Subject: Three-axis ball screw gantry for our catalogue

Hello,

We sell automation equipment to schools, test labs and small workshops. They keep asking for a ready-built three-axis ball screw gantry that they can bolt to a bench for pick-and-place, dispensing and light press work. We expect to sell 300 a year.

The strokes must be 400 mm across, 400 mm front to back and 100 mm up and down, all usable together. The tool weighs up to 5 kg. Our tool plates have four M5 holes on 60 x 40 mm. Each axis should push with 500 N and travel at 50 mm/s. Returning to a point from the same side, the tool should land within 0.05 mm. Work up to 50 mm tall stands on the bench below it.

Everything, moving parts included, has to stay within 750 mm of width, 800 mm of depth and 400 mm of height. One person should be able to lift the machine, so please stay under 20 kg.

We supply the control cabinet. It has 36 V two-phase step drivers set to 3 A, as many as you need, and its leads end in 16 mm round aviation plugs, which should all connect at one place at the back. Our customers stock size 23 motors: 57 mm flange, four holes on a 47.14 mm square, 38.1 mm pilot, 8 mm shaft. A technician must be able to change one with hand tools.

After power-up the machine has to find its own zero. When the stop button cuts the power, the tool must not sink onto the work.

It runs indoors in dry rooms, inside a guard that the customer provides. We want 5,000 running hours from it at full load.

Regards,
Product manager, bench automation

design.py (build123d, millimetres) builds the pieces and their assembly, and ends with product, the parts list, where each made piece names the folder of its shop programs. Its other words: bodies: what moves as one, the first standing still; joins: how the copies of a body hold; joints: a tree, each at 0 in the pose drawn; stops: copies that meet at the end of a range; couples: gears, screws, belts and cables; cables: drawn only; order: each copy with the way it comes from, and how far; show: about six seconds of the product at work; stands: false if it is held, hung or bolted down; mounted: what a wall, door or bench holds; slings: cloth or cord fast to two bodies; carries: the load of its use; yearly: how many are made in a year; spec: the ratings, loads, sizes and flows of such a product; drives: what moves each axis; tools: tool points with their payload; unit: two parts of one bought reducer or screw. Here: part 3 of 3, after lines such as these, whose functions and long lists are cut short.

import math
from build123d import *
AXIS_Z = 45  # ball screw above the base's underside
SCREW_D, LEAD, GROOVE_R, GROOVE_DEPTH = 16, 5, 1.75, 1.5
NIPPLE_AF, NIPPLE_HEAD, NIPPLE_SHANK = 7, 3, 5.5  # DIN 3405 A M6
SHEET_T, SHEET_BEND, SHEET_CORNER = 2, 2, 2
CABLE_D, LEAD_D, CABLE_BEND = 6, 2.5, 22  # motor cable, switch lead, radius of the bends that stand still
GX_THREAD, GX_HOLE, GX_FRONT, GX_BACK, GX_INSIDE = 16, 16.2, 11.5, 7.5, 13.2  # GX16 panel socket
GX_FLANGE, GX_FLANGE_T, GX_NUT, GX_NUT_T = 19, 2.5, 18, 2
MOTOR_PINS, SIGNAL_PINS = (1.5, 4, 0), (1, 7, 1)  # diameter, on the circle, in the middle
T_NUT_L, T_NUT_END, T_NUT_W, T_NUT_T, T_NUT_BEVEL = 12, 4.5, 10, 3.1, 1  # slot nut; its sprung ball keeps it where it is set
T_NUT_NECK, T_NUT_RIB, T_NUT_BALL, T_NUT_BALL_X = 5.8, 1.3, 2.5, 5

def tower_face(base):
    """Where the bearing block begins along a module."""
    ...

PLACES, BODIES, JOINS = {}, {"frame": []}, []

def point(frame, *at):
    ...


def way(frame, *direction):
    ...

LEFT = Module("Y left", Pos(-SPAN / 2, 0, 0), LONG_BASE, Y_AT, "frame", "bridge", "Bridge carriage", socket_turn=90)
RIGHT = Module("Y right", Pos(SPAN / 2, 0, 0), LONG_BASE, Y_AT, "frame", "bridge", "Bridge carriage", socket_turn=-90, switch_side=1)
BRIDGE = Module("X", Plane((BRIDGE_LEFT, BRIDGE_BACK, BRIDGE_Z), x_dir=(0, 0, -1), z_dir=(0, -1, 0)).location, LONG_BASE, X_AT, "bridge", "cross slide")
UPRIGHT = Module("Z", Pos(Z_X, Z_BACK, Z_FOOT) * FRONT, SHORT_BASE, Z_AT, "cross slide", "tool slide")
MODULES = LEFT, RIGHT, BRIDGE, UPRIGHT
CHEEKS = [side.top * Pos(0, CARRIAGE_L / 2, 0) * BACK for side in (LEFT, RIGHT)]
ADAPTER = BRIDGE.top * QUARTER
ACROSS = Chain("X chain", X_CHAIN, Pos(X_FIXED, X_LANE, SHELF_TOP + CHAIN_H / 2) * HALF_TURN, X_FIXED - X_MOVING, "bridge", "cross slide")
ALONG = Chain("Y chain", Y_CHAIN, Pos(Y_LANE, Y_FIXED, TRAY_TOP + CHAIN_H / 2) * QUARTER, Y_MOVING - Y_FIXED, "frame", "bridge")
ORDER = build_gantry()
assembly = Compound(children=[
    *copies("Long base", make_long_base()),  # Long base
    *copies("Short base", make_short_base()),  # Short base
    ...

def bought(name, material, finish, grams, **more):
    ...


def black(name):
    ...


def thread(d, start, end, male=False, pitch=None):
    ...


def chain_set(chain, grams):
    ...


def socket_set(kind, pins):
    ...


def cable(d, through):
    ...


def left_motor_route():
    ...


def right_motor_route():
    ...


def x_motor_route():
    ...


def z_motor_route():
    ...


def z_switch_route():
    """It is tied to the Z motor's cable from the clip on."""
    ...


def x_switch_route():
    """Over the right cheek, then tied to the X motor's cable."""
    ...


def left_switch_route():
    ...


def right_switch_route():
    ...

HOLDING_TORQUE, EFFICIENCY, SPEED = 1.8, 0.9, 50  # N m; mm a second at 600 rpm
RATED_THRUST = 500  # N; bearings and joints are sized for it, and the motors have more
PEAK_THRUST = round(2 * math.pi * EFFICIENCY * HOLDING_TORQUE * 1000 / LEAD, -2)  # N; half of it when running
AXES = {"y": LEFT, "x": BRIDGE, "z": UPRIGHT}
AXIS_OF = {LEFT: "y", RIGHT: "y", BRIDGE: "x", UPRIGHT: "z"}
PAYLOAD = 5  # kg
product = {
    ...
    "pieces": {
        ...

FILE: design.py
        **socket_set("Signal socket", SIGNAL_PINS),
        "Socket nut": bought("panel nut M16 x 1 of the GX16 socket", "brass, nickel plated", "nickel", 1.4, threads=[thread(GX_THREAD, (0, 0, SHEET_T), (0, 0, SHEET_T + GX_NUT_T), pitch=1)]),
        "Cable clip": bought("nylon P-clip 6 mm, 10 wide, M4, black", "pa6", "black plastic", 0.65, flexible=True),
        "Home switch": bought("inductive proximity switch 40 x 12 x 6, range 3, two-wire 24 V DC, normally closed, with its lead", "PBT", "black plastic", 6),
        **chain_set(ACROSS, 40),
        **chain_set(ALONG, 52),
        "Grease nipple": bought("flush grease nipple DIN 3405 A M6", "mild steel", "zinc steel", 1.8, threads=[thread(6, (0, 0, 0), (0, 0, -NIPPLE_SHANK), True)]),
        **{f"Slot nut M{size}": bought(f"T-slot nut for profile 20, slot 6, M{size}, with sprung ball, steel", "mild steel", "zinc steel", 2.8,
                                       threads=[thread(size, (0, 0, T_NUT_RIB), (0, 0, -T_NUT_T))]) for size in (3, 4, 5)},
        "Rail screw": black("ISO4762 M3x8"),
        "Guide screw": black("ISO4762 M3x5"),
        "Coupling screw": black("ISO4762 M3x10"),
        "Nut screw": black("ISO7380 M4x8"),
        "Block screw": black("ISO4762 M4x16"),
        "Motor screw": black("ISO4762 M4x12"),
        "Plate screw": black("ISO4762 M6x16"),
        "Slot screw": black("ISO4762 M5x10"),
        "Bracket screw": black("ISO10642 M5x16"),
        "Adapter screw": black("ISO10642 M5x20"),
        "Adapter pin": {"bought": "ISO2338 6x14"},
        "Panel screw": black("ISO4762 M4x6"),
        "Clip screw": black("ISO7380 M4x8"),
        "Cheek screw": black("ISO4762 M5x30"),
        "Cap screw": black("ISO10642 M3x10"),
        "Anchor screw": black("ISO10642 M3x8"),
        "Switch screw": black("ISO4762 M3x10"),
        "Flag screw": black("ISO4762 M3x5"),
        "Sheet screw": black("ISO4762 M4x10"),

        "Clinch nut": {"bought": "CLINCH M3"},
        "Washer": {"bought": "ISO7089 M4"},
        "Clip stud": {"bought": "STUD M4x12"},
        "Clip nut": {"bought": "ISO10511 M4"},
    },
    "bodies": BODIES,
    "joins": JOINS,
    "joints": [
        *[{"name": axis, "type": "slide", "on": m.fixed, "moves": m.slide, "at": point(m.frame, 0, m.at, AXIS_Z), "axis": way(m.frame, 0, 1, 0), "range": m.range} for axis, m in AXES.items()],
        *[{"name": m.screw_body, "type": "hinge", "on": m.fixed, "moves": m.screw_body, "at": point(m.frame, 0, tower_face(m.length), AXIS_Z), "axis": way(m.frame, 0, 1, 0)} for m in MODULES],
    ],
    "stops": [{"joint": axis, "at": end, "between": [m.carriage, stop]} for axis, m in AXES.items() for end, stop in zip(m.range, (m.end_plate, m.block))],
    "slings": [[chain.chain, chain.moving, chain.fixed] for chain in (ACROSS, ALONG)],  # each chain is fast to two bodies and folds between them
    "couples": [{"follows": m.screw_body, "drive": AXIS_OF[m], "ratio": -360 / LEAD, "between": [m.screw, m.nut], "unit": True} for m in MODULES],
    "drives": [{"joint": AXIS_OF[m], "by": [m.stator, m.rotor], "rated": RATED_THRUST, "peak": PEAK_THRUST, "speed": SPEED, "brake": False} for m in MODULES],
    "tools": [{"on": UPRIGHT.carriage, "at": point(UPRIGHT.top, 0, 0, 0), "payload_kg": PAYLOAD}],
    # Supply: in the cabinet, a 36 V, 10 A rail feeds four chopper drivers, each behind a 5 A fuse and set to 3 A a phase; a 24 V, 0.5 A rail feeds the switch inputs.
    # Each screw has a home switch with an input of its own, closed when clear, so a broken lead reads as tripped. After every power-up or stop, Z homes first, then X, then Y;
    # each Y motor stops on its own switch, which squares the bridge. The drivers detect a stall within four steps (0.1 mm), and one alarm stops them all before the bridge racks.
    # Each motor has one shielded chain cable of 4 x 0.5 mm2 (A+, A-, B+, B-; TPE, rated for R30 in motion) from its keyed plug (5 A) to a GX16 socket (5 A a pin) with sleeved cups:
    # socket 1 left Y motor, 2 right Y motor, 3 X motor, 5 Z motor. The shields end on the sockets' shells. Socket 4 takes the four switch leads of 2 x 0.14 mm2, a pin for each core.
    # The Z motor's and Z switch's cables run through both chains, those of X through the Y chain.
    "cables": [*[cable(CABLE_D, route()) for route in (left_motor_route, right_motor_route, x_motor_route, z_motor_route)],
               *[cable(LEAD_D, route()) for route in (left_switch_route, right_switch_route, x_switch_route, z_switch_route)]],
    "order": ORDER,
    "show": [{"move": {"y": -150, "x": -140}, "seconds": 1.4}, {"move": {"z": -80}, "seconds": 0.7}, {"move": {"z": 15}, "seconds": 0.7},
             {"move": {"y": 120, "x": 140}, "seconds": 1.8}, {"move": {"z": -80}, "seconds": 0.7}, {"move": {"z": 15}, "seconds": 0.7}, {"move": {"y": 0, "x": 0, "z": 0}, "seconds": 1.2}],
    "carries": [{"on": [UPRIGHT.carriage], "newtons": 10 * PAYLOAD}],
    "stands": False,
    "mounted": [LEFT.base, RIGHT.base, "Socket panel-1"],  # bolted to the bench: the bases by nuts in their bottom slots, the panel at its free end
    "spec": {"grams": 18700, "volts": 36,
             "mates": [["Motor plate-1", "NEMA 23"]]},
}
